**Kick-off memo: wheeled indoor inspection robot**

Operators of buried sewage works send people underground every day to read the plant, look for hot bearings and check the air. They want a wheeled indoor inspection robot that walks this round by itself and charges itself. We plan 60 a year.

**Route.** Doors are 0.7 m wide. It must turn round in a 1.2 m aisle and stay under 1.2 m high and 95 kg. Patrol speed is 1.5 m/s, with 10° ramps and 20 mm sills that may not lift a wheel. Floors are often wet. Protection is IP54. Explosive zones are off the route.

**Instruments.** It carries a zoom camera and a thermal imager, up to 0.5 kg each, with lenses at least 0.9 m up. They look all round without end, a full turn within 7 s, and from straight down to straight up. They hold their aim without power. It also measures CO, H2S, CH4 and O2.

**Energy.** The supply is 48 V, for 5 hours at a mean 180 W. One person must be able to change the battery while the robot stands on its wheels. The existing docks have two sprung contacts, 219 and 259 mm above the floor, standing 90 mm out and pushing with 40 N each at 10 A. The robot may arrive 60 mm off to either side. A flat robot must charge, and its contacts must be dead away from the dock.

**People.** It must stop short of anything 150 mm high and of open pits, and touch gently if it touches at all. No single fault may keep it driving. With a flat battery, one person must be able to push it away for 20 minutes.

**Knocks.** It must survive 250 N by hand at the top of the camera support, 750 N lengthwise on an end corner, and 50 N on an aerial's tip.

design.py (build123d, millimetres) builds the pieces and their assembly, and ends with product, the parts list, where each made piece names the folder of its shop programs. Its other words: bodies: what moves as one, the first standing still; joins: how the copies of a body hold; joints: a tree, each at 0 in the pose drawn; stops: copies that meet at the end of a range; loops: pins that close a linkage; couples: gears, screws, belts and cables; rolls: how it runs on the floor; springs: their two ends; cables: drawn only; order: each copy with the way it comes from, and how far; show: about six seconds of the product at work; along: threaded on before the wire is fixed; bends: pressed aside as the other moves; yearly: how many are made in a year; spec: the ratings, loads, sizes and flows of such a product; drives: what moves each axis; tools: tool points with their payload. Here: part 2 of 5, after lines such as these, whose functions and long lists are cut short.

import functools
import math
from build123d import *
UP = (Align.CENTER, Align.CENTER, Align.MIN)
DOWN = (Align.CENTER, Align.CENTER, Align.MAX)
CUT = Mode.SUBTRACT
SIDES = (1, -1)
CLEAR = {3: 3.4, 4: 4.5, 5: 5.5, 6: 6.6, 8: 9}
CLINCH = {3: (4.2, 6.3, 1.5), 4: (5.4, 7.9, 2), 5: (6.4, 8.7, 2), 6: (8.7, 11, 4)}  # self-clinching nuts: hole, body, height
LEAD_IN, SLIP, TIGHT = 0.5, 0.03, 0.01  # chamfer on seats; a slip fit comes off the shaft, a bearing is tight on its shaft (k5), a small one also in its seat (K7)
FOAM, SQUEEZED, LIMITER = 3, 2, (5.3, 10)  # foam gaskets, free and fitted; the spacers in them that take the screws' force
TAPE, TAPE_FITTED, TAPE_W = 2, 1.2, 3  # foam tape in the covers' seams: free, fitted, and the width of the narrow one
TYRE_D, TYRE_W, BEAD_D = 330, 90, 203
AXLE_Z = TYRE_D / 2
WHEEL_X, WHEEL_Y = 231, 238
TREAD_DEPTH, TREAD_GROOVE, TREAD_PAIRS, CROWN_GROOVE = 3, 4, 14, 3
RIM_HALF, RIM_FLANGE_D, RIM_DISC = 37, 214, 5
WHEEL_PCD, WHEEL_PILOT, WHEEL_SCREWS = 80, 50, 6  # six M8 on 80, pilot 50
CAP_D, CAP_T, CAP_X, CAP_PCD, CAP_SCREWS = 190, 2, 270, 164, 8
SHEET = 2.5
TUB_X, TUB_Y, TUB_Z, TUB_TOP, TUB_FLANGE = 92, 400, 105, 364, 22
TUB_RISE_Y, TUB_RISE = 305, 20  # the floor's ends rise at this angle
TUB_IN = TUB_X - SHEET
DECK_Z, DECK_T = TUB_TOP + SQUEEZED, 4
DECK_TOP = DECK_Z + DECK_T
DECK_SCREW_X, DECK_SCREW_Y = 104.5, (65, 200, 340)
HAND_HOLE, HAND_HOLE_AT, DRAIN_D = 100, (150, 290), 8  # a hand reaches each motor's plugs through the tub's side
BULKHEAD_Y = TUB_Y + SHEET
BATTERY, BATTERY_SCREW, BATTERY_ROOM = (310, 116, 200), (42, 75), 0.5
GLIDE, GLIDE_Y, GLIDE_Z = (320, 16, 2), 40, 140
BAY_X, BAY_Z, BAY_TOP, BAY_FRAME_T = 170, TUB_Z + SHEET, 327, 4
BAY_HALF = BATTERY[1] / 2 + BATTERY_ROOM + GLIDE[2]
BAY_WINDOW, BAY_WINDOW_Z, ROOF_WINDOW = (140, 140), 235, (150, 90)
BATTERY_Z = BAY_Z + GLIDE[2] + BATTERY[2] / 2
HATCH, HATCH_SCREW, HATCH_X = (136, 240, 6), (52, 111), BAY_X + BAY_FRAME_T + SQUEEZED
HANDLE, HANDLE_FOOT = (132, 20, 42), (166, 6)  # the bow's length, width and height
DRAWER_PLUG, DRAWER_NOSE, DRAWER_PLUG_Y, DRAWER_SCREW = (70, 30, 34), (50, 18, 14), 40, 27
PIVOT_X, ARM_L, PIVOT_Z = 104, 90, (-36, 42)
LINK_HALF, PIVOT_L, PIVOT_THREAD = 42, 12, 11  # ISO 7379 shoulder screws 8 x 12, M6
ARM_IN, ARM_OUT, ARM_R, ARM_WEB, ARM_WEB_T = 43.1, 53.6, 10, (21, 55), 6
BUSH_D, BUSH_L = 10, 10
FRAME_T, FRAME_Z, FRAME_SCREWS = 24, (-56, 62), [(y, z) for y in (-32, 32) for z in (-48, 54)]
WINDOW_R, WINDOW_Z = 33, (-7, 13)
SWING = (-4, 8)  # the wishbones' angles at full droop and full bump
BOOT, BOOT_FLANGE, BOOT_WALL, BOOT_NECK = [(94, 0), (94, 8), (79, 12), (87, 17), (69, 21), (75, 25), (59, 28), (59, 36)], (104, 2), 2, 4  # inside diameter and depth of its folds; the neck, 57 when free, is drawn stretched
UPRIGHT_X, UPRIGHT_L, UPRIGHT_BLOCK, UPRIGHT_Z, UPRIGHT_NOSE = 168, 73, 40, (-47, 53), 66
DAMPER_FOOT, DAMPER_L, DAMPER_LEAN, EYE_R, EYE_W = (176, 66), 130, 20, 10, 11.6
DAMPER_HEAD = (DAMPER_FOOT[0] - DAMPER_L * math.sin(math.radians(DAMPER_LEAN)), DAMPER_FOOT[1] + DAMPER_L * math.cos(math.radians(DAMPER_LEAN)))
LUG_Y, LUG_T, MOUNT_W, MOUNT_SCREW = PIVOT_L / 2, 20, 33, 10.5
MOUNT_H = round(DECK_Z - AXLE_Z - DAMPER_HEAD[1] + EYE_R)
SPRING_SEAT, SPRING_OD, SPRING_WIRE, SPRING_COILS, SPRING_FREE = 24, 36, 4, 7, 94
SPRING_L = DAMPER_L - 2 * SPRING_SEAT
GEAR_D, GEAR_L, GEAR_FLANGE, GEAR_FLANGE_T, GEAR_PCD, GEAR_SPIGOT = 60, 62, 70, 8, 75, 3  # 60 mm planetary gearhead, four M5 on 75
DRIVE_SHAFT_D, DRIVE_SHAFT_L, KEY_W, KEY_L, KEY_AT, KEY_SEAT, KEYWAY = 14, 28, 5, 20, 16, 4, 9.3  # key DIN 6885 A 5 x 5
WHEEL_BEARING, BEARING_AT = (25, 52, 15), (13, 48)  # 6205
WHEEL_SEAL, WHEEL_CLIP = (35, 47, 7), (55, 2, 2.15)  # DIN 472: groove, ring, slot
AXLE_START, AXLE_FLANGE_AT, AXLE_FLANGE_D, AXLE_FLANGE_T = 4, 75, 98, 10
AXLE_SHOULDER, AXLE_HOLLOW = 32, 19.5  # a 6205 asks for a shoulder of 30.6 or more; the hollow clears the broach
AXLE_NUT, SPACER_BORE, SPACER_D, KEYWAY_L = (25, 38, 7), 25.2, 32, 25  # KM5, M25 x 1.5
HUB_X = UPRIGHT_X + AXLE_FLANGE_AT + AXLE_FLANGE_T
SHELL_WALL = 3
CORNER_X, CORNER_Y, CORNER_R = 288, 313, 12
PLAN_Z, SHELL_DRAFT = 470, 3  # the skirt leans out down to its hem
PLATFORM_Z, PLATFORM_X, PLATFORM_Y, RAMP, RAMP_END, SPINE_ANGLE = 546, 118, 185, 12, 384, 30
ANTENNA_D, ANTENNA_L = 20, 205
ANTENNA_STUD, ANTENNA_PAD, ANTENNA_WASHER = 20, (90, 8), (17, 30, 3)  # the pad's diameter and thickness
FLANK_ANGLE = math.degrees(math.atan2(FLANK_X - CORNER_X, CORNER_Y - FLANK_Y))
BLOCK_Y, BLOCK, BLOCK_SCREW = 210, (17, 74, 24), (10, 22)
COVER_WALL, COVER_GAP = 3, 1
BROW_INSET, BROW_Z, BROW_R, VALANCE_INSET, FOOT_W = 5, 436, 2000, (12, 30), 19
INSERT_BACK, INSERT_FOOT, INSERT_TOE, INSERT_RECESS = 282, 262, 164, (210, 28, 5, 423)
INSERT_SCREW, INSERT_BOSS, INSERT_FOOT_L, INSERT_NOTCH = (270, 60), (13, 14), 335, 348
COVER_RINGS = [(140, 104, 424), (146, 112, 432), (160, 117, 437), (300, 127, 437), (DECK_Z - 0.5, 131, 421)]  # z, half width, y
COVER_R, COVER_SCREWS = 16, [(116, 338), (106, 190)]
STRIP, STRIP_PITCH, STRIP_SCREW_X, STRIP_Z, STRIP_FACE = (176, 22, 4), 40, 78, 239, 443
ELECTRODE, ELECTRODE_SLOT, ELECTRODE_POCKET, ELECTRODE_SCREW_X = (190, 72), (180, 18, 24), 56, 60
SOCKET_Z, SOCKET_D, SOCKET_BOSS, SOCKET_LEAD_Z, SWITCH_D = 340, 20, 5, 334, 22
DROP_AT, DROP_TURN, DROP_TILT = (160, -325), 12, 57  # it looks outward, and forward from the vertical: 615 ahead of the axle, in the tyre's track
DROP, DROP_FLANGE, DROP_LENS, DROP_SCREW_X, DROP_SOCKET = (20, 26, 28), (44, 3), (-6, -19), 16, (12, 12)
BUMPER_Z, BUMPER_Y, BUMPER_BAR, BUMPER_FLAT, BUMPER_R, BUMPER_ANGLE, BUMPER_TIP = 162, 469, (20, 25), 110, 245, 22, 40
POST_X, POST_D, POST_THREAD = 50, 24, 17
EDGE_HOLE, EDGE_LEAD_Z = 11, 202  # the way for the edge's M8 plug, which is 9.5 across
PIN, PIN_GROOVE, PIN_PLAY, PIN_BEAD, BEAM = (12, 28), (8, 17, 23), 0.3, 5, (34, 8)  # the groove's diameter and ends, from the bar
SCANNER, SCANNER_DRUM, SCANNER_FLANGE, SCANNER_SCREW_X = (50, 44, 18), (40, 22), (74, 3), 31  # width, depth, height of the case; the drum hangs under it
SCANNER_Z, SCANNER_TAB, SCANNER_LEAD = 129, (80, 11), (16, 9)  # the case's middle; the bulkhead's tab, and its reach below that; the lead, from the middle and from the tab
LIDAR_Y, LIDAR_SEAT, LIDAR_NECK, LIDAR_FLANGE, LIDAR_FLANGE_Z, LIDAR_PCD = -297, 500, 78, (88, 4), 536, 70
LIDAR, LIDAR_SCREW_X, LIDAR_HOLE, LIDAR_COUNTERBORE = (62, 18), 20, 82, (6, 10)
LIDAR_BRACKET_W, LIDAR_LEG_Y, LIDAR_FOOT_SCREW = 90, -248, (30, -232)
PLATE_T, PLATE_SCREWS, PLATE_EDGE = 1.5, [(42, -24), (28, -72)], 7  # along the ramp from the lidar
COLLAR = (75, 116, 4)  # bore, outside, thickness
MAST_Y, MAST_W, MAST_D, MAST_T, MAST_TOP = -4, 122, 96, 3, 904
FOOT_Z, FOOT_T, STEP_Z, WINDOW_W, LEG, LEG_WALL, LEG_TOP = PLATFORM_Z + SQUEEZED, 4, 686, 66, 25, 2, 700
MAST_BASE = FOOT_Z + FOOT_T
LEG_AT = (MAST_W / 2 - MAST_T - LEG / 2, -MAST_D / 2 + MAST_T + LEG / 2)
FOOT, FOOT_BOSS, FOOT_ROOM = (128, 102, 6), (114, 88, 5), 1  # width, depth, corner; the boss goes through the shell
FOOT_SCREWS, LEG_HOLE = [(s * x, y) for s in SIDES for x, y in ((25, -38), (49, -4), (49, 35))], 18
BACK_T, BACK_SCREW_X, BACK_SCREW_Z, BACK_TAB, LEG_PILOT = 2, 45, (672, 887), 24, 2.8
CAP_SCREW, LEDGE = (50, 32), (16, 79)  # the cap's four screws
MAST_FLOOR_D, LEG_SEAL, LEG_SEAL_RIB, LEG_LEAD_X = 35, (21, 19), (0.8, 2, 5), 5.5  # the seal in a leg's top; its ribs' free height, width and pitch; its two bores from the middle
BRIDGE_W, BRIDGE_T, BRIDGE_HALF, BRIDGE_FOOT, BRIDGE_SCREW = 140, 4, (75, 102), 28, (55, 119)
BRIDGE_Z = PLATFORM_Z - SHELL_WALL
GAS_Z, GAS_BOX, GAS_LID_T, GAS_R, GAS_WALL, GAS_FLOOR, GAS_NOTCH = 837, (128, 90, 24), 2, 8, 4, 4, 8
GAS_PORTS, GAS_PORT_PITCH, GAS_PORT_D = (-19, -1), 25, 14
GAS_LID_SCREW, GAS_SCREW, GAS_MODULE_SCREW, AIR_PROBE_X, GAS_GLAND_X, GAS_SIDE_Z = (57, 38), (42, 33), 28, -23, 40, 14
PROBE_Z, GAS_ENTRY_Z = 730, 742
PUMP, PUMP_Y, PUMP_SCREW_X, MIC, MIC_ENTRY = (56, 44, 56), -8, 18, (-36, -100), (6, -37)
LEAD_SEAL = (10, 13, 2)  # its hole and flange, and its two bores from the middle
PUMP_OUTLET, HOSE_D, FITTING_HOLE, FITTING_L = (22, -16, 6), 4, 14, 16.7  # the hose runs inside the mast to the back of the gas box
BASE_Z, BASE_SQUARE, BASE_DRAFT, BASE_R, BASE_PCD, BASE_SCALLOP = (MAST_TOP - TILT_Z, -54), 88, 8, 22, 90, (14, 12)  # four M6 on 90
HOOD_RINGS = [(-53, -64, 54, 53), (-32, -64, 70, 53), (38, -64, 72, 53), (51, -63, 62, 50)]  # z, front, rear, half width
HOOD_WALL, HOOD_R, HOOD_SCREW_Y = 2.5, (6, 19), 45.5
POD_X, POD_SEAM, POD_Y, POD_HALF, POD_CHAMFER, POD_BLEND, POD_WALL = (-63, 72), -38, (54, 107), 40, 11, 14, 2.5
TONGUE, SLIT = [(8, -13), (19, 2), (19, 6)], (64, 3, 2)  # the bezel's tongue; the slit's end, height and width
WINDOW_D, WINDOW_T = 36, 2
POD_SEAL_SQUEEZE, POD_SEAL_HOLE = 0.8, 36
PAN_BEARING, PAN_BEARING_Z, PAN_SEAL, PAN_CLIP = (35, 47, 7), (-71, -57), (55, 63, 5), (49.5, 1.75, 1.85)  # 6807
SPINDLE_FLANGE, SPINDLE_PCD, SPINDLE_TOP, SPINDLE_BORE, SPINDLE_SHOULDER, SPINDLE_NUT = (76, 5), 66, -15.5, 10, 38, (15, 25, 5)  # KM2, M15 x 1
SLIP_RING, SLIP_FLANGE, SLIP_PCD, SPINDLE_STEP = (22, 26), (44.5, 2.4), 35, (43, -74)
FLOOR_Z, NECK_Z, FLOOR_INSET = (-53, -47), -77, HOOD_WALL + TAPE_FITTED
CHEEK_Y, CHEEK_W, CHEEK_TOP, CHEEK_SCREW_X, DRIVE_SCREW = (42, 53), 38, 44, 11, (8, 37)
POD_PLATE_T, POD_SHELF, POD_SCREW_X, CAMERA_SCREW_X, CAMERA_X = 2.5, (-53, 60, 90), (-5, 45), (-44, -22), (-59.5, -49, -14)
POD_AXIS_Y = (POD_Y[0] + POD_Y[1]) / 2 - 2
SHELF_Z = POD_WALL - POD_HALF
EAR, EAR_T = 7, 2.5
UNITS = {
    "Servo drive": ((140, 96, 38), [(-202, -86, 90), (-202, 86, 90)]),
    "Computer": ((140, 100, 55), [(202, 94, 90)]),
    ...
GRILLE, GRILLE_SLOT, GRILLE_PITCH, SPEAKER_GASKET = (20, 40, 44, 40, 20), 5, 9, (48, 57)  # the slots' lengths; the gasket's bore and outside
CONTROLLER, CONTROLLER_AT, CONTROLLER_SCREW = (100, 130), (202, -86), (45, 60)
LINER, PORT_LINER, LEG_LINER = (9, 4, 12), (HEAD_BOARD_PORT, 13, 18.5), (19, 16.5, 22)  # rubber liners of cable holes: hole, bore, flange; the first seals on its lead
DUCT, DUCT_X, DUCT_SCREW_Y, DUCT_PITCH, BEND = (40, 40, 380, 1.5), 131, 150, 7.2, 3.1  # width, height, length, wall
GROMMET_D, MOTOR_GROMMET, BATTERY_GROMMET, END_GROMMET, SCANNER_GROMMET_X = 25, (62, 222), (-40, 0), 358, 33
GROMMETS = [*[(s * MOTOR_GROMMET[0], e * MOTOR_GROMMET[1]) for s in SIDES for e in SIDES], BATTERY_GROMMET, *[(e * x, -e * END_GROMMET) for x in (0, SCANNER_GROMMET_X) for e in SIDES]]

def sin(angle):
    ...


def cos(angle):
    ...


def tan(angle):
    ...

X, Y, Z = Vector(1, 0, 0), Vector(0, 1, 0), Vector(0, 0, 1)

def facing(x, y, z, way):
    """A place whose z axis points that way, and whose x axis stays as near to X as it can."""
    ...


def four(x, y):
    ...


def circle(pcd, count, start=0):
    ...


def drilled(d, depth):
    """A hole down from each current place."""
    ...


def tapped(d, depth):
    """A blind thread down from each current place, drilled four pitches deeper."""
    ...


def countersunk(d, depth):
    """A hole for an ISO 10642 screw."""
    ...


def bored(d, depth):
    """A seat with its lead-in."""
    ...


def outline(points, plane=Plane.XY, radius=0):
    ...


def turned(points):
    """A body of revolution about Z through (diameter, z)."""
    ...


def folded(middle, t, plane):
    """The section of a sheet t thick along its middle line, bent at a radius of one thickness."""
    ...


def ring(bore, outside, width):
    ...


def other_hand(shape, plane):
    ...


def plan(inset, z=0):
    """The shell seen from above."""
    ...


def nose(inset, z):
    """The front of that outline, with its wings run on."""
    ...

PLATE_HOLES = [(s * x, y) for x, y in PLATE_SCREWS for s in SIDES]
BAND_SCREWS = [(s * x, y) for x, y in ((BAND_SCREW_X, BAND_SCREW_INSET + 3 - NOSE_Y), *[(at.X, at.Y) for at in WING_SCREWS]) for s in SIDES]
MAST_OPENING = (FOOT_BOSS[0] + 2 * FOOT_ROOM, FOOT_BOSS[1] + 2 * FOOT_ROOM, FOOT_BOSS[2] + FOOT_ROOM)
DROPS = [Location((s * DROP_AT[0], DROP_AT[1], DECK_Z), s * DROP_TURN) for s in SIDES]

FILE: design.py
def make_lidar():
    d, h = LIDAR
    with BuildPart() as lidar:
        turned([(0, 0), (d, 0), (d, 3), (d - 3, 3), (d - 3, 5), (d, 5), (d, h - 3), (d - 6, h), (0, h)])
        with Locations(*[facing(s * LIDAR_SCREW_X, 0, 0, -Z) for s in SIDES]):
            drilled(3, 7)
    return lidar.part


def make_lidar_plate():
    with BuildPart() as plate:
        with BuildSketch():
            (x0, y0), (x1, y1) = PLATE_SCREWS
            Polygon((-x1, y1), (x1, y1), (x0, y0), (-x0, y0), align=None)
            offset(amount=PLATE_EDGE)
            Circle(LIDAR_HOLE / 2 + 1, mode=CUT)
            with Locations(*PLATE_HOLES):
                Circle(CLEAR[3] / 2, mode=CUT)
        extrude(amount=PLATE_T)
    return plate.part


def make_lidar_collar():
    """Foam, bonded under the shell's ramp and stretched round the flange's neck"""
    bore, outside, t = COLLAR
    with BuildPart() as collar:
        with BuildSketch():
            Circle(outside / 2)
            with Locations((0, -(SHELL_WALL + t / 2) * tan(RAMP))):
                SlotOverall(bore / cos(RAMP), bore, rotation=90, mode=CUT)
            with Locations(*PLATE_HOLES[:2]):
                Circle(4, mode=CUT)
        extrude(amount=t)
    return collar.part


def make_antenna():
    d = ANTENNA_D
    with BuildPart() as antenna:
        turned([(0, 62), (d, 62), (d, ANTENNA_L - 20), (d + 2, ANTENNA_L - 20), (d + 2, ANTENNA_L - 2), (d - 2, ANTENNA_L), (0, ANTENNA_L)])
    return antenna.part


def make_antenna_base():
    d = ANTENNA_D
    with BuildPart() as base:
        turned([(0, -ANTENNA_STUD), (16, -ANTENNA_STUD), (16, 0), (d + 2, 0), (d + 2, 14), (d - 3, 14), (d - 3, 19), (d, 19), (d, 62), (0, 62)])
    return base.part


def make_stop_button():
    with BuildPart() as button:
        turned([(0, -38), (15, -38), (15, -14), (16, -14), (16, 0), (27, 0), (27, 5), (25, 6), (24, 13), (20, 16), (0, 16)])
    return button.part


def make_microphone():
    with BuildPart() as barrel:
        turned([(0, -28), (34, -28), (46, -20), (48, 0), (46, 20), (40, 28), (34, 28), (32, 25), (0, 25)])
    with BuildPart() as microphone:
        Cylinder(17, 6, align=UP)
        Cylinder(4, 14, align=DOWN)
        with Locations(facing(0, 0, 25, -Y)):
            add(barrel.part)
    return microphone.part


# ---------------------------------------------------------------- mast (x and y from the pan axis, heights from the floor)


def channel_line():
    x, y = (MAST_W - MAST_T) / 2, MAST_D / 2
    return [(-x, y), (-x, MAST_T / 2 - y), (x, MAST_T / 2 - y), (x, y)]


def make_mast_channel():
    front, step = -MAST_D / 2, LEG_AT[1] + LEG / 2
    with BuildPart() as channel:
        extrude(folded(channel_line(), MAST_T, Plane.XY.offset(MAST_BASE)), MAST_TOP - MAST_T - MAST_BASE, dir=Z)
        with Locations((0, step, STEP_Z)):
            Box(2 * MAST_W, MAST_D, STEP_Z, align=(Align.CENTER, Align.MIN, Align.MAX), mode=CUT)
        with BuildSketch(Plane.XZ.offset(-front)):
            with Locations((0, MAST_BASE)):
                RectangleRounded(WINDOW_W, 2 * (STEP_Z - 2 - MAST_BASE), 3)
            with Locations((0, PROBE_Z)):
                Circle(SOCKET_D / 2 + 0.2)
            with Locations((GAS_GLAND_X, GAS_ENTRY_Z)):
                Circle(LINER[0] / 2)
            with Locations(*[(x, GAS_Z + z) for x, z in four(*GAS_SCREW)]):
                Circle(CLINCH[4][0] / 2)
            with Locations((PUMP_OUTLET[0], GAS_Z)):
                Circle(FITTING_HOLE / 2)
        extrude(amount=-MAST_T, mode=CUT)
    return channel.part


def make_mast_leg():
    """Square tube 25 x 25 x 2, which carries the cables past the window."""
    with BuildPart() as leg:
        with BuildSketch():
            RectangleRounded(LEG, LEG, MAST_T)
            RectangleRounded(LEG - 2 * LEG_WALL, LEG - 2 * LEG_WALL, MAST_T - LEG_WALL, mode=CUT)
        extrude(amount=LEG_TOP - MAST_BASE)
        with Locations(facing(0, LEG / 2, BACK_SCREW_Z[0] - MAST_BASE, Y)):
            drilled(LEG_PILOT, LEG_WALL)
    return leg.part


LEG_HOLES = [(s * LEG_AT[0], LEG_AT[1]) for s in SIDES]


def make_leg_seal():
    """Slit, so that it goes round two leads, and pushed into the leg's top on three ribs."""
    (side, length), (rib, width, pitch), corner = LEG_SEAL, LEG_SEAL_RIB, MAST_T - LEG_WALL
    with BuildPart() as seal:
        with BuildSketch():
            RectangleRounded(side, side, corner)
        extrude(amount=-length)
        chamfer(seal.edges().group_by(Axis.Z)[0], LEAD_IN)
        with BuildSketch(*[Plane.XY.offset(-k * pitch) for k in (1, 2, 3)]):
            RectangleRounded(side + 2 * rib, side + 2 * rib, corner + rib)
        extrude(amount=width)
        with GridLocations(2 * LEG_LEAD_X, 0, 2, 1):
            drilled(LINER[1], length)
    return seal.part


MAST_FLOOR_Y = MAST_T - MAST_D / 2
HOSE_AT = (PUMP_OUTLET[0], PUMP_Y + PUMP_OUTLET[1])


def make_mast_floor():
    """Closes the mast over its window, between the legs."""
    with BuildPart() as floor:
        with BuildSketch():
            with Locations((0, MAST_FLOOR_Y)):
                Rectangle(2 * LEG_AT[0] - LEG, MAST_FLOOR_D, align=(Align.CENTER, Align.MIN))
            with Locations(HOSE_AT):
                Circle(LINER[0] / 2, mode=CUT)
        extrude(amount=BACK_T)
    return floor.part


def make_mast_ledge():
    """Welded inside the mast's top, it takes two of the cap's screws"""
    with BuildPart() as ledge:
        with BuildSketch():
            RectangleRounded(*LEDGE, MAST_T)
            with GridLocations(0, 2 * CAP_SCREW[1], 1, 2):
                Circle(CLINCH[5][0] / 2, mode=CUT)
        extrude(amount=MAST_T)
    return ledge.part


def make_mast_foot():
    """Its boss stands on the bridge; its rim presses the gasket onto the shell."""
    t = MAST_BASE - BRIDGE_Z
    with BuildPart() as foot:
        with BuildSketch():
            RectangleRounded(*FOOT_BOSS)
        extrude(amount=t)
        with BuildSketch(Plane.XY.offset(t)):
            RectangleRounded(*FOOT)
        extrude(amount=-FOOT_T)
        for d, points in ((CLEAR[6], FOOT_SCREWS), (LEG_HOLE, LEG_HOLES), (LEAD_SEAL[0], [MIC_ENTRY])):
            with Locations(*[(x, y, t) for x, y in points]):
                drilled(d, t)
        with Locations(*[facing(s * PUMP_SCREW_X, PUMP_Y, 0, -Z) for s in SIDES]):
            countersunk(4, t)
    return foot.part


def make_mast_gasket():
    """At its free thickness."""
    with BuildPart() as gasket:
        with BuildSketch():
            RectangleRounded(*FOOT)
            RectangleRounded(*MAST_OPENING, mode=CUT)
        extrude(amount=FOAM)
    return gasket.part


def cap_line():
    y = MAST_D / 2 - BACK_T - MAST_T / 2
    return [(-MAST_D / 2, -MAST_T / 2), (y, -MAST_T / 2), (y, BACK_SCREW_Z[1] - MAST_TOP - 9)]


def make_mast_cap():
    bend = MAST_D / 2 - BACK_T - 2 * MAST_T
    with BuildPart() as cap:
        extrude(folded(cap_line(), MAST_T, Plane.YZ), MAST_W / 2, both=True)
        with Locations(*[(s * MAST_W / 2, bend, 0) for s in SIDES]):  # the flange goes between the channel's sides
            Box(2 * MAST_T + 2, 20, 80, align=(Align.CENTER, Align.MIN, Align.CENTER), mode=CUT)
        fillet(cap.edges().filter_by(Axis.Z).group_by(Axis.Y)[0], 2 * MAST_T)
        drilled(SLIP_FLANGE[0] + 3.5, MAST_T)
        with Locations(*circle(BASE_PCD, 4, 45)):
            drilled(CLEAR[6], MAST_T)
        with Locations(*four(*CAP_SCREW)):
            drilled(CLEAR[5], MAST_T)
        with Locations(*[facing(s * BACK_SCREW_X, MAST_D / 2 - BACK_T, BACK_SCREW_Z[1] - MAST_TOP, Y) for s in SIDES]):
            drilled(CLINCH[4][0], MAST_T)
    return cap.part


def back_line():
    y, leg, z = (MAST_D - BACK_T) / 2, LEG_AT[1] + (LEG + BACK_T) / 2, STEP_Z + BACK_T / 2
    return [(leg, BACK_SCREW_Z[0] - 8), (leg, z), (y, z), (y, MAST_TOP - MAST_T)]


def make_mast_back():
    """Closes the mast's back and the underside of its wide part"""
    half = MAST_W / 2 - MAST_T - 0.5
    with BuildPart() as back:
        extrude(folded(back_line(), BACK_T, Plane.YZ), half, both=True)
        with Locations((0, LEG_AT[1] + LEG / 2, STEP_Z)):  # only two tabs go down, behind the legs
            Box(2 * (half - BACK_TAB), 6 * BACK_T, 60, mode=CUT)
        with Locations(*[facing(s * LEG_AT[0], LEG_AT[1] + LEG / 2 + BACK_T, BACK_SCREW_Z[0], Y) for s in SIDES]):
            drilled(4, BACK_T)
        with Locations(*[facing(s * BACK_SCREW_X, MAST_D / 2, BACK_SCREW_Z[1], Y) for s in SIDES]):
            drilled(CLEAR[4], BACK_T)
    return back.part


def gas_outline():
    with BuildSketch() as sketch:
        RectangleRounded(*GAS_BOX[:2], GAS_R)
        with GridLocations(GAS_BOX[0] + 2, 0, 2, 1):
            Circle(GAS_NOTCH, mode=CUT)
    return sketch.sketch


GAS_CELLS = [(GAS_PORTS[0] + x, GAS_PORTS[1] + y) for x, y in four(GAS_PORT_PITCH / 2, GAS_PORT_PITCH / 2)]
GAS_MODULE_SCREWS = [(GAS_PORTS[0] + s * GAS_MODULE_SCREW, GAS_PORTS[1]) for s in SIDES]


def make_gas_box():
    w, h, d = GAS_BOX
    with BuildPart() as box:
        extrude(gas_outline(), d)
        with BuildSketch(Plane.XY.offset(GAS_FLOOR)):
            RectangleRounded(w - 2 * (GAS_NOTCH + 3.5), h - 2 * GAS_WALL, 6)
        extrude(amount=d, mode=CUT)
        with Locations(*[(x, y, d) for x, y in four(*GAS_LID_SCREW)]):
            tapped(3, 8)
        with Locations(*[(x, y, GAS_FLOOR) for x, y in four(*GAS_SCREW)]):
            drilled(CLEAR[4], GAS_FLOOR)
        with Locations(*[(x, y, GAS_FLOOR) for x, y in GAS_MODULE_SCREWS]):
            drilled(3, GAS_FLOOR)
        with Locations((PUMP_OUTLET[0], 0, GAS_FLOOR)):  # the pumped air comes in here, and leaves past the cells by the four filters
            drilled(5, GAS_FLOOR)
        for x, thread in ((AIR_PROBE_X, 8), (GAS_GLAND_X, 12)):
            with Locations(facing(x, -h / 2, GAS_SIDE_Z, -Y)):
                drilled(thread, GAS_WALL)
    return box.part


def make_gas_lid():
    with BuildPart() as lid:
        extrude(gas_outline(), GAS_LID_T)
        with Locations(*[(x, y, GAS_LID_T) for x, y in GAS_CELLS]):
            drilled(GAS_PORT_D, GAS_LID_T)
        with Locations(*[(x, y, GAS_LID_T) for x, y in four(*GAS_LID_SCREW)]):
            drilled(CLEAR[3], GAS_LID_T)
    return lid.part


def make_gas_module():
    with BuildPart() as module:
        with Locations(GAS_PORTS):
            Box(2 * GAS_MODULE_SCREW + 8, 52, 3, align=UP)
        with Locations(*[(x, y, 3) for x, y in GAS_CELLS]):
            Cylinder(10, 15.6, align=UP)
        with Locations(*[(x, y, 3) for x, y in GAS_MODULE_SCREWS]):
            drilled(CLEAR[3], 3)
    return module.part


def make_gas_filter():
    with BuildPart() as plug:
        turned([(0, -GAS_LID_T - 1), (GAS_PORT_D - 0.4, -GAS_LID_T - 1), (GAS_PORT_D - 0.4, 0), (17, 0), (17, 1), (14, 2), (0, 2)])
    return plug.part


def make_air_probe():
    with BuildPart() as probe:
        turned([(0, -6), (8, -6), (8, 0), (13, 0), (13, 14), (12, 15), (12, 78), (9, 80), (0, 80)])
    return probe.part


def make_socket(outside, mouth):
    with BuildPart() as socket:
        turned([(0, -14), (SOCKET_D, -14), (SOCKET_D, 0), (32, 0), (32, 4), (outside, 4), (outside, 18), (outside - 2, 19), (mouth, 19), (mouth, 17), (0, 17)])
    return socket.part


def make_socket_insert(mouth):
    with BuildPart() as insert:
        with Locations((0, 0, 17)):
            Cylinder(mouth / 2, 2.5, align=UP)
        with Locations(*[(x, y, 19.5) for x, y in circle(11, 4, 45)]):
            drilled(2, 2)
    return insert.part


def make_dust_cap(strap, socket, outside):
    """The socket's rubber cap, which hangs on its strap."""
    with BuildPart() as cap:
        with BuildSketch(Plane.XY.offset(4)):
            Circle(socket / 2 + 2)
            Rectangle(5, strap, align=(Align.CENTER, Align.MAX))
            Circle(socket / 2 - 0.4, mode=CUT)
        extrude(amount=2)
        with Locations((0, -strap, 4)):
            Cylinder(outside / 2, 12, align=UP)
            Cylinder(socket / 2 - 1, 9, align=UP, mode=CUT)
        fillet(cap.edges().group_by(Axis.Z)[-1], 3)
    return cap.part


def make_sampling_pump():
    w, d, h = PUMP
    with BuildPart() as pump:
        Box(w, d, h, align=UP)
        fillet(pump.edges().filter_by(Axis.Z), 4)
        chamfer(pump.edges().group_by(Axis.Z)[-1], 2)
        with Locations((0, -d / 2, 13)):
            Box(w, 4, 2, mode=CUT)
        with Locations((0, -d / 2, 36)):
            Box(36, 2, 22, mode=CUT)
        with Locations((0, 0, h)):
            Cylinder(11, 5, align=UP)
        with Locations((0, 0, h + 5)):
            Cylinder(16, 24, align=UP)
        fillet(pump.edges().group_by(Axis.Z)[-1], 7)
        with Locations((*PUMP_OUTLET[:2], h)):
            Cylinder(3.5, PUMP_OUTLET[2], align=UP)
        with Locations(*[facing(s * PUMP_SCREW_X, 0, 0, -Z) for s in SIDES]):
            drilled(4, 10)
    return pump.part


# ---------------------------------------------------------------- head covers (from the point where pan and tilt cross)


def make_head_base():
    (low, high), (d, depth) = BASE_Z, BASE_SCALLOP
    with BuildPart() as base:
        with BuildSketch(Plane.XY.offset(low)):
            RectangleRounded(BASE_SQUARE, BASE_SQUARE, BASE_R)
        extrude(amount=high - low, taper=BASE_DRAFT)
        with BuildSketch(Plane.XY.offset(low + depth)):
            with PolarLocations(BASE_PCD / 2 + 10, 4, 45):
                SlotCenterToCenter(20, d)
        extrude(amount=high - low, mode=CUT)
        with Locations(*[(x, y, low + depth) for x, y in circle(BASE_PCD, 4, 45)]):
            drilled(6, depth)
        with Locations((0, 0, high)):
            drilled(PAN_SEAL[0] + 2, high - low)
            bored(PAN_SEAL[1], PAN_SEAL[2])
        with Locations(facing(0, 0, low, -Z)):
            bored(*SPINDLE_FLANGE)
        with Locations(*[facing(x, y, low + SPINDLE_FLANGE[1], -Z) for x, y in circle(SPINDLE_PCD, 4)]):
            tapped(3, 9)
    return base.part


def hood_section(front, rear, half, inset, z):
    with BuildSketch(Plane.XY.offset(z)) as section:
        with Locations((front + inset, 0)):
            Rectangle(rear - front - 2 * inset, 2 * (half - inset), align=(Align.MIN, Align.CENTER))
        fillet(section.vertices().group_by(Axis.X)[-1], HOOD_R[1] - inset)
        fillet(section.vertices().group_by(Axis.X)[0], HOOD_R[0] - inset)
    return section.sketch


def make_hood():
    """Goes on last, between the pods; the cheeks fill its two slots, and its mouth is a land for the seal."""
    top = HOOD_RINGS[-1][0]
    with BuildPart() as hood:
        loft([hood_section(*ring, 0, z) for z, *ring in HOOD_RINGS], ruled=True)
        room = [HOOD_RINGS[0], (FLOOR_Z[1], *HOOD_RINGS[0][1:]), *HOOD_RINGS[1:-1], (top - HOOD_WALL, *HOOD_RINGS[-1][1:])]
        loft([hood_section(*ring, HOOD_WALL, z) for z, *ring in room], ruled=True, mode=CUT)
        with Locations(*[(0, s * HOOD_SCREW_Y, CHEEK_TOP) for s in SIDES]):
            Box(CHEEK_W / 2, 8, top - 1 - CHEEK_TOP, align=UP)
        with Locations((0, 0, CHEEK_TOP)):
            Box(CHEEK_W + 2 * TAPE_FITTED, 200, 200, align=DOWN, mode=CUT)
        with Locations(*[(0, s * HOOD_SCREW_Y, top) for s in SIDES]):
            countersunk(3, top - CHEEK_TOP)
    return hood.part


def make_hood_seal():
    """Foam tape round the floor's edge."""
    z = FLOOR_Z[1] - TAPE_W
    with BuildPart() as seal:
        extrude(hood_section(*HOOD_RINGS[0][1:], FLOOR_INSET - TAPE, z), TAPE_W)
        extrude(hood_section(*HOOD_RINGS[0][1:], FLOOR_INSET, z), TAPE_W, mode=CUT)
    return seal.part


def make_cheek_seal():
    """Foam tape up a cheek's edge"""
    with BuildPart() as seal:
        Box(TAPE, TAPE_W, CHEEK_TOP - FLOOR_Z[1], align=UP)
    return seal.part


def pod_section(x, inset, shrink=0):
    """The pod seen from the front."""
    inner, outer, half, c = POD_Y[0], POD_Y[1] - inset - shrink, POD_HALF - inset - shrink / 2, POD_CHAMFER - inset / 2
    with BuildSketch(Plane.YZ.offset(x)) as section:
        Polygon((inner, -half), (outer - c, -half), (outer, c - half), (outer, half - c), (outer - c, half), (inner, half), align=None)
        fillet(section.vertices().filter_by(lambda v: v.X > inner + 1), POD_BLEND - inset)
    return section.sketch


def pod_body(inset):
    front, rear = POD_X[0] + inset, POD_X[1] - inset
    with BuildPart() as body:
        loft([pod_section(front, inset, 5), pod_section(front + 7, inset), pod_section(rear - 9, inset), pod_section(rear, inset, 9)], ruled=True)
    return body.part


def bezel_zone(gap):
    """What belongs to the black bezel: the pod's front, and a tongue along its outer side."""
    with BuildPart() as zone:
        with Locations((POD_SEAM + gap, 0, 0)):
            Box(100, 300, 100, align=(Align.MAX, Align.CENTER, Align.CENTER))
        with BuildSketch(Plane.XZ.offset(-POD_Y[1] - 1)):
            Polygon((POD_X[0], TONGUE[0][1]), *TONGUE, (POD_X[0], TONGUE[-1][1]), align=None)
            offset(amount=gap, kind=Kind.INTERSECTION)
        extrude(amount=POD_WALL + 1)
    return zone.part


def make_right_pod_cover():
    end, z, w = SLIT
    with BuildPart() as cover:
        add(pod_body(0))
        add(pod_body(POD_WALL), mode=CUT)
        with Locations((POD_SEAM + 1, POD_Y[1] - POD_WALL, (TONGUE[0][1] + TONGUE[-1][1]) / 2)):  # a land behind the tongue and the slit
            Box(end + 1 - POD_SEAM - 3, 2, 26, align=(Align.MIN, Align.MAX, Align.CENTER))
        add(bezel_zone(0.2), mode=CUT)
        with Locations((TONGUE[-1][0], POD_Y[1], z + w / 2)):
            Box(end - TONGUE[-1][0], 2 * POD_WALL, w, align=(Align.MIN, Align.CENTER, Align.CENTER), mode=CUT)
        with Locations(*[facing(x, POD_AXIS_Y, -POD_HALF, -Z) for x in POD_SCREW_X]):
            countersunk(3, POD_WALL)
    return cover.part


def make_left_pod_cover():
    return other_hand(make_right_pod_cover(), Plane.XZ)


def make_right_bezel():
    with BuildPart() as bezel:
        add(pod_body(0))
        add(pod_body(POD_WALL), mode=CUT)
        add(bezel_zone(0), mode=Mode.INTERSECT)
        with Locations(facing(POD_X[0], POD_AXIS_Y, 0, -X)):  # a rim for the window
            Cylinder(WINDOW_D / 2 + 2, 3, align=UP)
            Cylinder(WINDOW_D / 2 + 0.3, 3, align=UP, mode=CUT)
            drilled(WINDOW_D - 8, POD_WALL)
    return bezel.part


def make_left_bezel():
    return other_hand(make_right_bezel(), Plane.XZ)


def make_pod_seal():
    """Foam, bonded behind the pod's bracket."""
    inset = POD_WALL - POD_SEAL_SQUEEZE
    front, rear, half = POD_X[0] + inset, POD_X[1] - inset, POD_HALF - inset
    top = [(front, half - 2.5), (front + 7, half), (rear - 9, half), (rear, half - 4.5)]
    with BuildPart() as seal:
        with BuildSketch():
            add(outline(top + [(x, -z) for x, z in top[::-1]]))
            Circle(POD_SEAL_HOLE / 2, mode=CUT)
            with Locations((POD_SHELF[0], SHELF_Z + 1.7 * POD_PLATE_T)):
                Rectangle(POD_SHELF[1] - POD_SHELF[0], POD_HALF, align=(Align.MIN, Align.MAX), mode=CUT)
        extrude(amount=FOAM)
    return seal.part


# ---------------------------------------------------------------- wheels (about Z, which points outward from the tyre's middle)


def tyre_section(inset):
    r, half, bead = TYRE_D / 2 - inset, TYRE_W / 2 - inset, BEAD_D / 2
    heel = RIM_HALF - 4 - inset
    with BuildSketch(Plane.XZ) as section:
        with BuildLine():
            Line((bead, -heel), (bead, heel))
            for s in SIDES:
                Line((bead, s * heel), (bead + 6, s * heel))
                ThreePointArc((bead + 6, s * heel), (bead + 24, s * (half - 1.5)), (r - 24, s * (half - 0.5)))
            ThreePointArc((r - 24, half - 0.5), (r, 0), (r - 24, 0.5 - half))
        make_face()
    return section.sketch


def make_tyre():
    with BuildPart() as groove:
        with BuildSketch(Plane.YZ.offset(TYRE_D / 2 - 28)):
            with Locations((0, 22)):
                Rectangle(TREAD_GROOVE, 44, rotation=38)
        extrude(amount=30)
        revolve(tyre_section(TREAD_DEPTH).rotate(Axis.Z, 180), Axis.Z, mode=CUT)
    with BuildPart() as tyre:
        revolve(tyre_section(0), Axis.Z)
        with Locations(*[Rot(0, 0, (k + 0.5) * 180 / TREAD_PAIRS) * Rot(180 * (k % 2), 0, 0) for k in range(2 * TREAD_PAIRS)]):
            add(groove.part, mode=CUT)  # slanted grooves, left and right in turn
        with Locations((0, 0, -CROWN_GROOVE / 2)):  # the groove round the crown
            add(ring(TYRE_D - 2 * TREAD_DEPTH, TYRE_D + 2, CROWN_GROOVE), mode=CUT)
        revolve(tyre_section(7), Axis.Z, mode=CUT)
    return tyre.part


def make_rim():
    hub, cap, heel, flange = HUB_X - WHEEL_X, CAP_X - WHEEL_X, RIM_HALF - 4, RIM_FLANGE_D
    with BuildPart() as rim:
        turned([(WHEEL_PILOT, hub), (BEAD_D - 7, hub), (BEAD_D - 7, -RIM_HALF), (flange, -RIM_HALF), (flange, -heel), (BEAD_D, -heel), (BEAD_D, heel), (flange, heel), (flange, RIM_HALF), (BEAD_D - 7, RIM_HALF), (BEAD_D - 7, hub + RIM_DISC), (WHEEL_PILOT, hub + RIM_DISC)])
        with Locations(*[(x, y, hub + RIM_DISC) for x, y in circle(WHEEL_PCD, WHEEL_SCREWS)]):
            drilled(CLEAR[8], RIM_DISC)
        with Locations(*[(x, y, cap) for x, y in circle(CAP_PCD, CAP_SCREWS, 180 / CAP_SCREWS)]):
            Cylinder(5, cap - hub - RIM_DISC, align=DOWN)
            drilled(4, 10)
        with Locations(facing(BEAD_D / 2, 0, 8, X)):  # the angled valve points inboard
            Cylinder(5.5, 20, align=DOWN)
        with Locations((BEAD_D / 2 - 15, 0, 8)):
            Cylinder(4, 22, align=DOWN)
    return rim.part


def make_wheel_cap():
    with BuildPart() as cap:
        with BuildSketch():
            Circle(CAP_D / 2)
            with Locations(*circle(CAP_PCD, CAP_SCREWS, 180 / CAP_SCREWS)):
                Circle(CLEAR[4] / 2, mode=CUT)
        extrude(amount=CAP_T)
    return cap.part


# ---------------------------------------------------------------- chassis (in the robot's coordinates)

DECK_SCREWS = [point for y in DECK_SCREW_Y for point in four(DECK_SCREW_X, y)]

HATCH_SCREWS, BATTERY_SCREWS, HANDLE_SCREWS = four(*HATCH_SCREW), four(*BATTERY_SCREW), [(0, s * BATTERY_SCREW[1]) for s in SIDES]
BAY_OPENING = (2 * BAY_HALF, BATTERY[2] + 2 * GLIDE[2], 3)
BLOCKS = [Location((s * (CORNER_X + (CORNER_Y - BLOCK_Y) * tan(FLANK_ANGLE)), e * BLOCK_Y, DECK_TOP), 90 - s * (90 - e * FLANK_ANGLE)) * Pos((PLAN_Z - DECK_TOP) * tan(SHELL_DRAFT) - SHELL_WALL, 0) for s in SIDES for e in SIDES]
BLOCK_SCREWS = [at * facing(-BLOCK_SCREW[0], s * BLOCK_SCREW[1], 0, -Z) for at in BLOCKS for s in SIDES]
ENDS = [Location(), Rot(0, 0, 180)]
CORNERS = {f"{end} {side}": Location((0, e * WHEEL_Y, AXLE_Z), turn) for end, e in (("front", -1), ("rear", 1)) for side, turn in (("left", 0), ("right", 180))}
MOUNT_AT = Pos(DAMPER_HEAD[0], LUG_Y + LUG_T / 2, DECK_Z - AXLE_Z)


def flat(places):
    return [(at.position.X, at.position.Y) for at in places]


def unit_screws(name):
    (length, width, height), places = UNITS[name]
    return [(x + s * (length / 2 + EAR) * cos(turn), y + s * (length / 2 + EAR) * sin(turn)) for x, y, turn in places for s in SIDES]


MOUNT_SCREWS = flat([at * MOUNT_AT * Pos(s * MOUNT_SCREW, 0) for at in CORNERS.values() for s in SIDES])
BRIDGE_SCREWS = [(x, y + MAST_Y) for x, y in four(*BRIDGE_SCREW)]
LIDAR_SCREWS = [(s * LIDAR_FOOT_SCREW[0], LIDAR_FOOT_SCREW[1]) for s in SIDES]
CONTROLLER_SCREWS = [(x + CONTROLLER_AT[0], y + CONTROLLER_AT[1]) for x, y in four(*CONTROLLER_SCREW)]
DUCT_SCREWS = four(DUCT_X, DUCT_SCREW_Y)
SPEAKER_AT = Pos(*UNITS["Loudspeaker"][1][0][:2])
DROP_SCREWS = [end * at * facing(s * DROP_SCREW_X, 0, -DROP_FLANGE[1], -Z) for end in ENDS for at in DROPS for s in SIDES]
DECK_THREADS = {
    3: CONTROLLER_SCREWS,
    4: [*[point for name in UNITS for point in unit_screws(name)], *[(x, e * y) for x, y in BAND_SCREWS for e in SIDES], *LIDAR_SCREWS, *DUCT_SCREWS, *flat(DROP_SCREWS)],
}


def window_sketch(radius):
    """The way of the motor through the tub's side as the wheel rises and falls, about the axle."""
    with BuildSketch() as sketch:
        with Locations((0, sum(WINDOW_Z) / 2)):
            SlotCenterToCenter(WINDOW_Z[1] - WINDOW_Z[0], 2 * radius, rotation=90)
    return sketch.sketch


def side_line():
    x, z = TUB_X - SHEET / 2, TUB_TOP - SHEET / 2
    return [(x, TUB_Z), (x, z), (TUB_X + TUB_FLANGE, z)]


def make_side_plate():
    end = TUB_Z + (TUB_Y - TUB_RISE_Y) * tan(TUB_RISE)
    with BuildPart() as plate:
        extrude(folded(side_line(), SHEET, Plane.XZ), TUB_Y, both=True)
        extrude(outline([(-TUB_Y, TUB_TOP), (-TUB_Y, end), (-TUB_RISE_Y, TUB_Z), (TUB_RISE_Y, TUB_Z), (TUB_Y, end), (TUB_Y, TUB_TOP)], Plane.YZ), 2 * TUB_X, both=True, mode=Mode.INTERSECT)
        with BuildSketch(Plane.YZ.offset(TUB_X)):
            with Locations(*[(e * WHEEL_Y, AXLE_Z) for e in SIDES]):
                add(window_sketch(WINDOW_R))
                with Locations(*FRAME_SCREWS):
                    Circle(CLINCH[6][0] / 2)
            with Locations(*[(e * HAND_HOLE_AT[0], HAND_HOLE_AT[1]) for e in SIDES]):
                Circle(HAND_HOLE / 2)
            with Locations((0, BAY_TOP + SHEET)):  # the battery's bay goes through
                Rectangle(2 * (BAY_HALF + SHEET), BAY_TOP, align=(Align.CENTER, Align.MAX))
        extrude(amount=-SHEET, mode=CUT)
        with Locations(*[(x, y, TUB_TOP) for x, y in DECK_SCREWS if x > 0]):
            drilled(CLINCH[5][0], SHEET)
    return plate.part


def floor_line():
    z, y = TUB_Z + SHEET / 2, TUB_Y - 0.25
    end = z + (y - TUB_RISE_Y) * tan(TUB_RISE)
    return [(-y, end), (-TUB_RISE_Y, z), (TUB_RISE_Y, z), (y, end)]


def make_tub_floor():
    with BuildPart() as floor:
        extrude(folded(floor_line(), SHEET, Plane.YZ), TUB_IN, both=True)
        with Locations((0, 0, TUB_Z)):  # the floor of the battery's bay
            Box(2 * BAY_X, 2 * (BAY_HALF + SHEET), SHEET, align=UP)
        with BuildSketch(Plane.XY.offset(TUB_Z)):
            with GridLocations(0, 2 * WHEEL_Y, 1, 2):
                Circle(DRAIN_D / 2)
        extrude(amount=SHEET, mode=CUT)
    return floor.part


def make_bulkhead():
    """Closes one end of the tub and the back of its cover; the tab below carries the scanner; y is the height."""
    edge = [(half, min(z, TUB_TOP)) for z, half, y in COVER_RINGS]
    holes = [(0, z, GROMMET_D) for z in (EDGE_LEAD_Z, STRIP_Z, SOCKET_LEAD_Z)]
    for x, z, d in ((POST_X, BUMPER_Z, CLEAR[8]), (ELECTRODE_SCREW_X, STRIP_Z, CLEAR[5]), (SCANNER_SCREW_X, SCANNER_Z, CLINCH[4][0]), *[(x, z, CLEAR[4]) for x, z in COVER_SCREWS]):
        holes += [(s * x, z, d) for s in SIDES]
    with BuildPart() as bulkhead:
        with BuildSketch():
            add(outline(edge + [(-x, z) for x, z in edge[::-1]]))
            with Locations((0, SCANNER_Z - SCANNER_TAB[1])):
                RectangleRounded(SCANNER_TAB[0], 4 * SCANNER_TAB[1], 5, align=(Align.CENTER, Align.MIN))
        extrude(amount=SHEET)
        for x, z, d in holes:
            with Locations((x, z, SHEET)):
                drilled(d, SHEET)
    return bulkhead.part


def make_bumper_beam():
    """Lies behind the bulkhead, from side to side, and takes the posts' screws."""
    with BuildPart() as beam:
        with BuildSketch():
            Rectangle(2 * TUB_IN, BEAM[0])
            with GridLocations(2 * POST_X, 0, 2, 1):
                Circle(CLEAR[8] / 2, mode=CUT)
        extrude(amount=BEAM[1])
    return beam.part


def make_bay_wall():
    """Runs across the tub and out through both its sides; y is the height."""
    with BuildPart() as wall:
        with BuildSketch():
            with Locations((0, BAY_Z)):
                Rectangle(2 * BAY_X, BAY_TOP - BAY_Z, align=(Align.CENTER, Align.MIN))
            with Locations((0, BAY_WINDOW_Z)):
                RectangleRounded(*BAY_WINDOW, 20, mode=CUT)
        extrude(amount=SHEET)
    return wall.part


def make_bay_roof():
    """The battery's leads rise through its window, inside the tub."""
    with BuildPart() as roof:
        with BuildSketch():
            Rectangle(2 * BAY_X, 2 * (BAY_HALF + SHEET))
            RectangleRounded(*ROOF_WINDOW, 20, mode=CUT)
        extrude(amount=SHEET)
    return roof.part


def make_bay_end():
    """Closes the bay on the right, and carries the drawer's plug; y is the height."""
    with BuildPart() as end:
        with BuildSketch():
            with Locations((0, TUB_Z)):
                Rectangle(2 * (BAY_HALF + SHEET), BAY_TOP + SHEET - TUB_Z, align=(Align.CENTER, Align.MIN))
            with Locations(*[(s * DRAWER_SCREW, BATTERY_Z + DRAWER_PLUG_Y) for s in SIDES]):
                Circle(CLEAR[4] / 2, mode=CUT)
        extrude(amount=SHEET)
    return end.part


def hatch_rim(hole, t):
    """A frame of the hatch's outline round the bay's mouth."""
    with BuildPart() as rim:
        with BuildSketch():
            RectangleRounded(*HATCH)
            RectangleRounded(*BAY_OPENING, mode=CUT)
            with Locations(*HATCH_SCREWS):
                Circle(hole / 2, mode=CUT)
        extrude(amount=t)
    return rim.part


def make_bay_frame():
    return hatch_rim(CLINCH[5][0], BAY_FRAME_T)


def make_battery_hatch():
    """Screwed to the battery's end, as the drawer's front; it passes the tyres with 5 to spare on each side."""
    with BuildPart() as hatch:
        with BuildSketch():
            RectangleRounded(*HATCH)
            for d, points in ((CLEAR[5], HATCH_SCREWS), (CLEAR[6], BATTERY_SCREWS + HANDLE_SCREWS)):
                with Locations(*points):
                    Circle(d / 2, mode=CUT)
        extrude(amount=SHEET)
    return hatch.part


def make_hatch_gasket():
    """At its free thickness."""
    return hatch_rim(LIMITER[1], FOAM)


def make_battery():
    """Its outer end lies at z = 0; the socket in its inner end meets the drawer's plug."""
    length, width, height = BATTERY
    with BuildPart() as battery:
        Box(width, height, length, align=DOWN)
        fillet(battery.edges().filter_by(Axis.Z), 6)
        chamfer(battery.edges().group_by(Axis.Z)[0], 3)
        with Locations((0, DRAWER_PLUG_Y, DRAWER_PLUG[2] + DRAWER_NOSE[2] - BAY_X - HATCH_X)):
            Box(DRAWER_NOSE[0] + 0.6, DRAWER_NOSE[1] + 0.6, DRAWER_NOSE[2], align=DOWN, mode=CUT)
        with Locations(*BATTERY_SCREWS, *HANDLE_SCREWS):
            drilled(6, 14)
    return battery.part


def make_drawer_plug():
    """Its nose floats by 2 mm, and finds the battery's socket as the drawer is pushed home."""
    with BuildPart() as plug:
        Box(*DRAWER_PLUG, align=UP)
        with Locations((0, 0, DRAWER_PLUG[2])):
            Box(*DRAWER_NOSE, align=UP)
        chamfer(plug.edges().group_by(Axis.Z)[-1], 3)
        with Locations(*[facing(s * DRAWER_SCREW, 0, 0, -Z) for s in SIDES]):
            drilled(4, 10)
    return plug.part


def make_handle():
    (length, width, height), (foot, t) = HANDLE, HANDLE_FOOT
    with BuildPart() as handle:
        with BuildSketch(Plane.YZ):
            RectangleRounded(length, 2 * height, 20)
            Rectangle(foot, 2 * t)
            RectangleRounded(length - 24, 2 * height - 24, 8, mode=CUT)
            split(bisect_by=Plane.XZ, keep=Keep.BOTTOM)
        extrude(amount=width / 2, both=True)
        with Locations(*[(x, y, t) for x, y in HANDLE_SCREWS]):
            drilled(CLEAR[6], t)
    return handle.part


def make_glide_strip():
    with BuildPart() as strip:
        Box(*GLIDE, align=UP)
    return strip.part


def make_deck_gasket():
    """At its free thickness."""
    with BuildPart() as gasket:
        with BuildSketch():
            Rectangle(2 * (TUB_X + TUB_FLANGE), 2 * BULKHEAD_Y)
            RectangleRounded(2 * (TUB_X + SHEET), 2 * (TUB_Y - 12), 8, mode=CUT)
            for d, points in ((LIMITER[1], DECK_SCREWS), (5, four(*BAND_SCREWS[0]))):
                with Locations(*points):
                    Circle(d / 2, mode=CUT)
        extrude(amount=FOAM)
    return gasket.part


def make_deck():
    with BuildPart() as deck:
        with BuildSketch():
            add(nose(VALANCE_INSET[1], 0))
            mirror(about=Plane.XZ)
            add(plan(0), mode=Mode.INTERSECT)
            with GridLocations(2 * (INSERT_BACK - COVER_GAP + 25), 0, 2, 1):
                RectangleRounded(50, INSERT_NOTCH, 1, mode=CUT)
            for d, points in ((CLEAR[5], DECK_SCREWS + flat(BLOCK_SCREWS) + four(*INSERT_SCREW)), (CLINCH[5][0], BRIDGE_SCREWS), (CLEAR[6], MOUNT_SCREWS), (GROMMET_D, GROMMETS), (DROP_SOCKET[0] + 0.5, four(*DROP_AT)), *DECK_THREADS.items()):
                with Locations(*points):
                    Circle(d / 2, mode=CUT)
            for k, length in enumerate(GRILLE):
                with Locations(SPEAKER_AT * Pos((k - len(GRILLE) // 2) * GRILLE_PITCH, 0)):
                    SlotOverall(length, GRILLE_SLOT, rotation=90, mode=CUT)
        extrude(amount=DECK_T)
    return deck.part


def bridge_line():
    low, high = DECK_TOP + BRIDGE_T / 2, BRIDGE_Z - BRIDGE_T / 2
    half = [(BRIDGE_HALF[0], high), (BRIDGE_HALF[1], low), (BRIDGE_HALF[1] + BRIDGE_FOOT, low)]
    return [(-y, z) for y, z in half[::-1]] + half


def make_mast_bridge():
    """Carries the mast and the middle of the shell."""
    with BuildPart() as bridge:
        extrude(folded(bridge_line(), BRIDGE_T, Plane.YZ), BRIDGE_W / 2, both=True)
        for s in SIDES:
            with BuildSketch(Plane(facing(0, s * sum(BRIDGE_HALF) / 2, (DECK_TOP + BRIDGE_Z) / 2, (0, s * (BRIDGE_Z - DECK_TOP - BRIDGE_T), BRIDGE_HALF[1] - BRIDGE_HALF[0])))):
                RectangleRounded(96, 116, 15)
            extrude(amount=BRIDGE_T, both=True, mode=CUT)
        for d, points in ((LEG_LINER[0], LEG_HOLES), (LEAD_SEAL[0] + 2, [MIC_ENTRY]), (CLINCH[6][0], FOOT_SCREWS)):
            with Locations(*[(x, y, BRIDGE_Z) for x, y in points]):
                drilled(d, BRIDGE_T)
        with Locations(*[(x, y, DECK_TOP + BRIDGE_T) for x, y in four(*BRIDGE_SCREW)]):
            drilled(CLEAR[5], BRIDGE_T)
    return bridge.part


def lidar_line():
    low, high = DECK_TOP + MAST_T / 2, LIDAR_SEAT - MAST_T / 2
    return [(LIDAR_FOOT_SCREW[1] + 12, low), (LIDAR_LEG_Y, low), (LIDAR_LEG_Y, high), (LIDAR_Y - 43, high)]


def make_lidar_bracket():
    with BuildPart() as bracket:
        extrude(folded(lidar_line(), MAST_T, Plane.YZ), LIDAR_BRACKET_W / 2, both=True)
        with Locations((0, LIDAR_Y, LIDAR_SEAT)):
            drilled(30, MAST_T)
            with Locations(*circle(LIDAR_PCD, 3, 90)):
                drilled(3, MAST_T)
        with Locations(*[(x, y, DECK_TOP + MAST_T) for x, y in LIDAR_SCREWS]):
            drilled(CLEAR[4], MAST_T)
    return bracket.part


# ---------------------------------------------------------------- suspension and wheel drive (z points outward, y up)


def make_motor_boot():
    """A gaiter inside the tub: its flange is bonded round the window, its thick neck is stretched 5% over the motor and follows it"""
    flange, t = BOOT_FLANGE
    outside = [(d + 2 * (BOOT_NECK if d < GEAR_D else BOOT_WALL), z + BOOT_WALL / 2 * (z < BOOT[-1][1])) for d, z in BOOT[:0:-1]]
    with BuildPart() as boot:
        turned([*BOOT, *outside, (BOOT[0][0] + 2 * BOOT_WALL, t), (flange, t), (flange, 0)])
    return boot.part


def make_pivot_frame():
    with BuildPart() as frame:
        with BuildSketch():
            with Locations((0, sum(FRAME_Z) / 2)):
                RectangleRounded(2 * LINK_HALF, FRAME_Z[1] - FRAME_Z[0], 6)
            add(window_sketch(WINDOW_R), mode=CUT)
            with Locations(*FRAME_SCREWS):
                Circle(CLEAR[6] / 2, mode=CUT)
        extrude(amount=FRAME_T)
        with Locations(*[facing(s * LINK_HALF, y, PIVOT_X - TUB_X, s * X) for s in SIDES for y in PIVOT_Z]):
            tapped(6, PIVOT_THREAD + 2)
    return frame.part


def make_wishbone():
    """An H: two bars along x, from the inner pivot to the outer, and a web on the side away from the motor."""
    with BuildPart() as arm:
        with BuildSketch(Plane.XZ):
            with Locations((ARM_L / 2, 0)):
                SlotCenterToCenter(ARM_L, 2 * ARM_R)
            with Locations((0, 0), (ARM_L, 0)):
                Circle(BUSH_D / 2, mode=CUT)
        extrude(amount=ARM_OUT, both=True)
        with Locations((0, 0, ARM_WEB_T - ARM_R)):
            Box(4 * ARM_L, 2 * ARM_IN, 2 * ARM_R, align=UP, mode=CUT)
        with BuildSketch():
            with Locations((ARM_WEB[0] - ARM_L / 2, 0), (ARM_WEB[1] + ARM_L / 2, 0)):
                RectangleRounded(ARM_L, 2 * ARM_IN, 7.5)
        extrude(amount=-ARM_R, mode=CUT)
    return arm.part


LUG_Z = DAMPER_FOOT[0] - UPRIGHT_X


def make_upright():
    bore, (groove, clip, slot) = WHEEL_BEARING[1], WHEEL_CLIP  # J7: the outer rings stand still, between shoulder and circlip
    with BuildPart() as upright:
        with BuildSketch():
            with Locations((0, sum(UPRIGHT_Z) / 2)):
                RectangleRounded(2 * LINK_HALF, UPRIGHT_Z[1] - UPRIGHT_Z[0], 5)
        extrude(amount=UPRIGHT_BLOCK)
        with Locations((LUG_Y, UPRIGHT_Z[1])):
            Box(LUG_T, DAMPER_FOOT[1] + EYE_R - UPRIGHT_Z[1], 2 * LUG_Z, align=Align.MIN)
        fillet([edge for edge in upright.edges().filter_by(Axis.Z) if edge.length < UPRIGHT_BLOCK - 1], 3.2)
        Cylinder(UPRIGHT_NOSE / 2, UPRIGHT_L, align=UP)
        with Locations((0, 0, UPRIGHT_L)):
            bored(WHEEL_SEAL[1], UPRIGHT_L)
        with Locations(facing(0, 0, 0, -Z)):
            bored(bore, BEARING_AT[1] + WHEEL_BEARING[2])
            with Locations(*circle(GEAR_PCD, 4, 45)):
                tapped(5, 14)
        with Locations((0, 0, BEARING_AT[0])):
            drilled(groove, slot)
        with Locations(*[facing(s * LINK_HALF, y, PIVOT_X + ARM_L - UPRIGHT_X, s * X) for s in SIDES for y in PIVOT_Z]):
            tapped(6, PIVOT_THREAD + 2)
        with Locations(facing(LUG_Y + LUG_T, DAMPER_FOOT[1], LUG_Z, X)):
            drilled(6, LUG_T)
    return upright.part


def axle_profile():
    seat, land, pilot = WHEEL_BEARING[0] + TIGHT, WHEEL_SEAL[0], WHEEL_PILOT - 2 * SLIP
    relief, shoulder, back, face = BEARING_AT[0] + 0.5, BEARING_AT[1] + WHEEL_BEARING[2], AXLE_FLANGE_AT, AXLE_FLANGE_AT + AXLE_FLANGE_T
    thread = [(23, AXLE_START), (AXLE_NUT[0], AXLE_START + 1), (AXLE_NUT[0], relief), (22.8, relief), (22.8, relief + 3), (seat - 1, relief + 3), (seat, relief + 3.5)]
    flange = [(AXLE_FLANGE_D - 1, back), (AXLE_FLANGE_D, back + 0.5), (AXLE_FLANGE_D, face - 0.5), (AXLE_FLANGE_D - 1, face)]
    return [*thread, (seat, shoulder), (AXLE_SHOULDER, shoulder), (land, shoulder + 2.5), (land, back), *flange, (pilot, face), (pilot, face + 5), (pilot - 2, face + 6)]


def make_axle():
    """Hollow from the flange to the end of the keyway, so that the broach passes right through."""
    profile = axle_profile()
    with BuildPart() as axle:
        turned([(0, AXLE_START), *profile, (0, profile[-1][1])])
        with Locations(facing(0, 0, AXLE_START, -Z)):
            bored(DRIVE_SHAFT_D, KEYWAY_L)
        with Locations((0, 0, profile[-1][1])):
            bored(AXLE_HOLLOW, profile[-1][1] - AXLE_START - KEYWAY_L)
        with Locations((0, 0, AXLE_START)):
            Box(KEYWAY, KEY_W, KEYWAY_L, align=(Align.MIN, Align.CENTER, Align.MIN), mode=CUT)
        with Locations(*[(x, y, AXLE_FLANGE_AT + AXLE_FLANGE_T) for x, y in circle(WHEEL_PCD, WHEEL_SCREWS)]):
            drilled(8, AXLE_FLANGE_T)
    return axle.part


def make_axle_plug():
    d = AXLE_HOLLOW + 0.5
    with BuildPart() as plug:
        turned([(0, 0), (d - 4, 0), (d - 4, -8), (d - 1.5, -8), (d, -6.5), (d, 0), (d + 4, 0), (d + 3, 1.5), (0, 1.5)])
    return plug.part


def make_wheel_spacer():
    return ring(SPACER_BORE, SPACER_D, BEARING_AT[1] - BEARING_AT[0] - WHEEL_BEARING[2])


def make_damper_mount():
    """Hangs under the deck from z = 0."""
    with BuildPart() as mount:
        with BuildSketch():
            RectangleRounded(MOUNT_W, LUG_T, 3)
        extrude(amount=-MOUNT_H)
        with Locations(*[(s * MOUNT_SCREW, 0) for s in SIDES]):
            tapped(6, 14)
        with Locations(facing(0, -LUG_T / 2, AXLE_Z + DAMPER_HEAD[1] - DECK_Z, -Y)):
            drilled(6, LUG_T)
    return mount.part


def make_spring():
    return ring(SPRING_OD - 2 * SPRING_WIRE, SPRING_OD, SPRING_L)


def damper_travel(swing):
    """How far the damper shortens when the wishbones swing up by this angle."""
    return DAMPER_L - math.dist(DAMPER_HEAD, (DAMPER_FOOT[0] + ARM_L * (cos(swing) - 1), DAMPER_FOOT[1] + ARM_L * sin(swing)))


def damper_eye(z):
    with Locations(facing(0, 0, z, Y)):
        Cylinder(EYE_R, EYE_W)
        Cylinder(4 + SLIP, 2 * EYE_W, mode=CUT)


def make_damper():
    """Its tube, with the lower eye's centre at the origin; the piston's two ends of travel are the stops."""
    seat, piston = DAMPER_L - SPRING_SEAT, DAMPER_L / 2
    with BuildPart() as tube:
        turned([(0, 46), (22, 46), (22, seat - 4), (27.5, seat - 4), (27.5, seat), (40, seat), (40, seat + 3), (16, seat + 5), (10, seat + 16), (0, seat + 16)])
        damper_eye(DAMPER_L)
        with Locations((0, 0, piston + 6 + damper_travel(SWING[1]))):
            drilled(18, 6 + damper_travel(SWING[1]) - damper_travel(SWING[0]))
            drilled(8.1, piston)
    return tube.part


def make_damper_rod():
    piston = DAMPER_L / 2
    with BuildPart() as rod:
        turned([(0, 8), (10, 8), (11, 13), (24, 15), (24, 30), (8, 30), (8, piston), (17.9, piston), (17.9, piston + 6), (0, piston + 6)])
        damper_eye(0)
    return rod.part


def make_spring_seat():
    with BuildPart() as seat:
        turned([(24, -5), (40, -5), (40, 0), (27.5, 0), (27.5, 4), (24, 4)])
    return seat.part


def make_gearhead():
    with BuildPart() as case:
        with BuildSketch():
            RectangleRounded(GEAR_FLANGE, GEAR_FLANGE, 8)
            with Locations(*circle(GEAR_PCD, 4, 45)):
                Circle(CLEAR[5] / 2, mode=CUT)
        extrude(amount=-GEAR_FLANGE_T)
        Cylinder(GEAR_D / 2, GEAR_L, align=DOWN)
        Cylinder((WHEEL_BEARING[1] - 2 * SLIP) / 2, GEAR_SPIGOT, align=UP)
        Cylinder(DRIVE_SHAFT_D / 2 + SLIP, 2 * GEAR_L, mode=CUT)
        with Locations((0, 0, -22)):
            drilled(46, GEAR_L)
    return case.part


def make_gear_carrier():
    with BuildPart() as carrier:
        d = DRIVE_SHAFT_D - SLIP
        turned([(0, -40), (8.2, -40), (8.2, 0.1 - GEAR_L), (45, 0.1 - GEAR_L), (45, -22.1), (d, -22.1), (d, DRIVE_SHAFT_L - 0.5), (d - 1, DRIVE_SHAFT_L), (0, DRIVE_SHAFT_L)])
        with BuildSketch(Plane.YZ.offset(KEY_SEAT)):
            with Locations((0, KEY_AT)):
                SlotOverall(KEY_L, KEY_W, rotation=90)
        extrude(amount=KEY_W, mode=CUT)
    return carrier.part
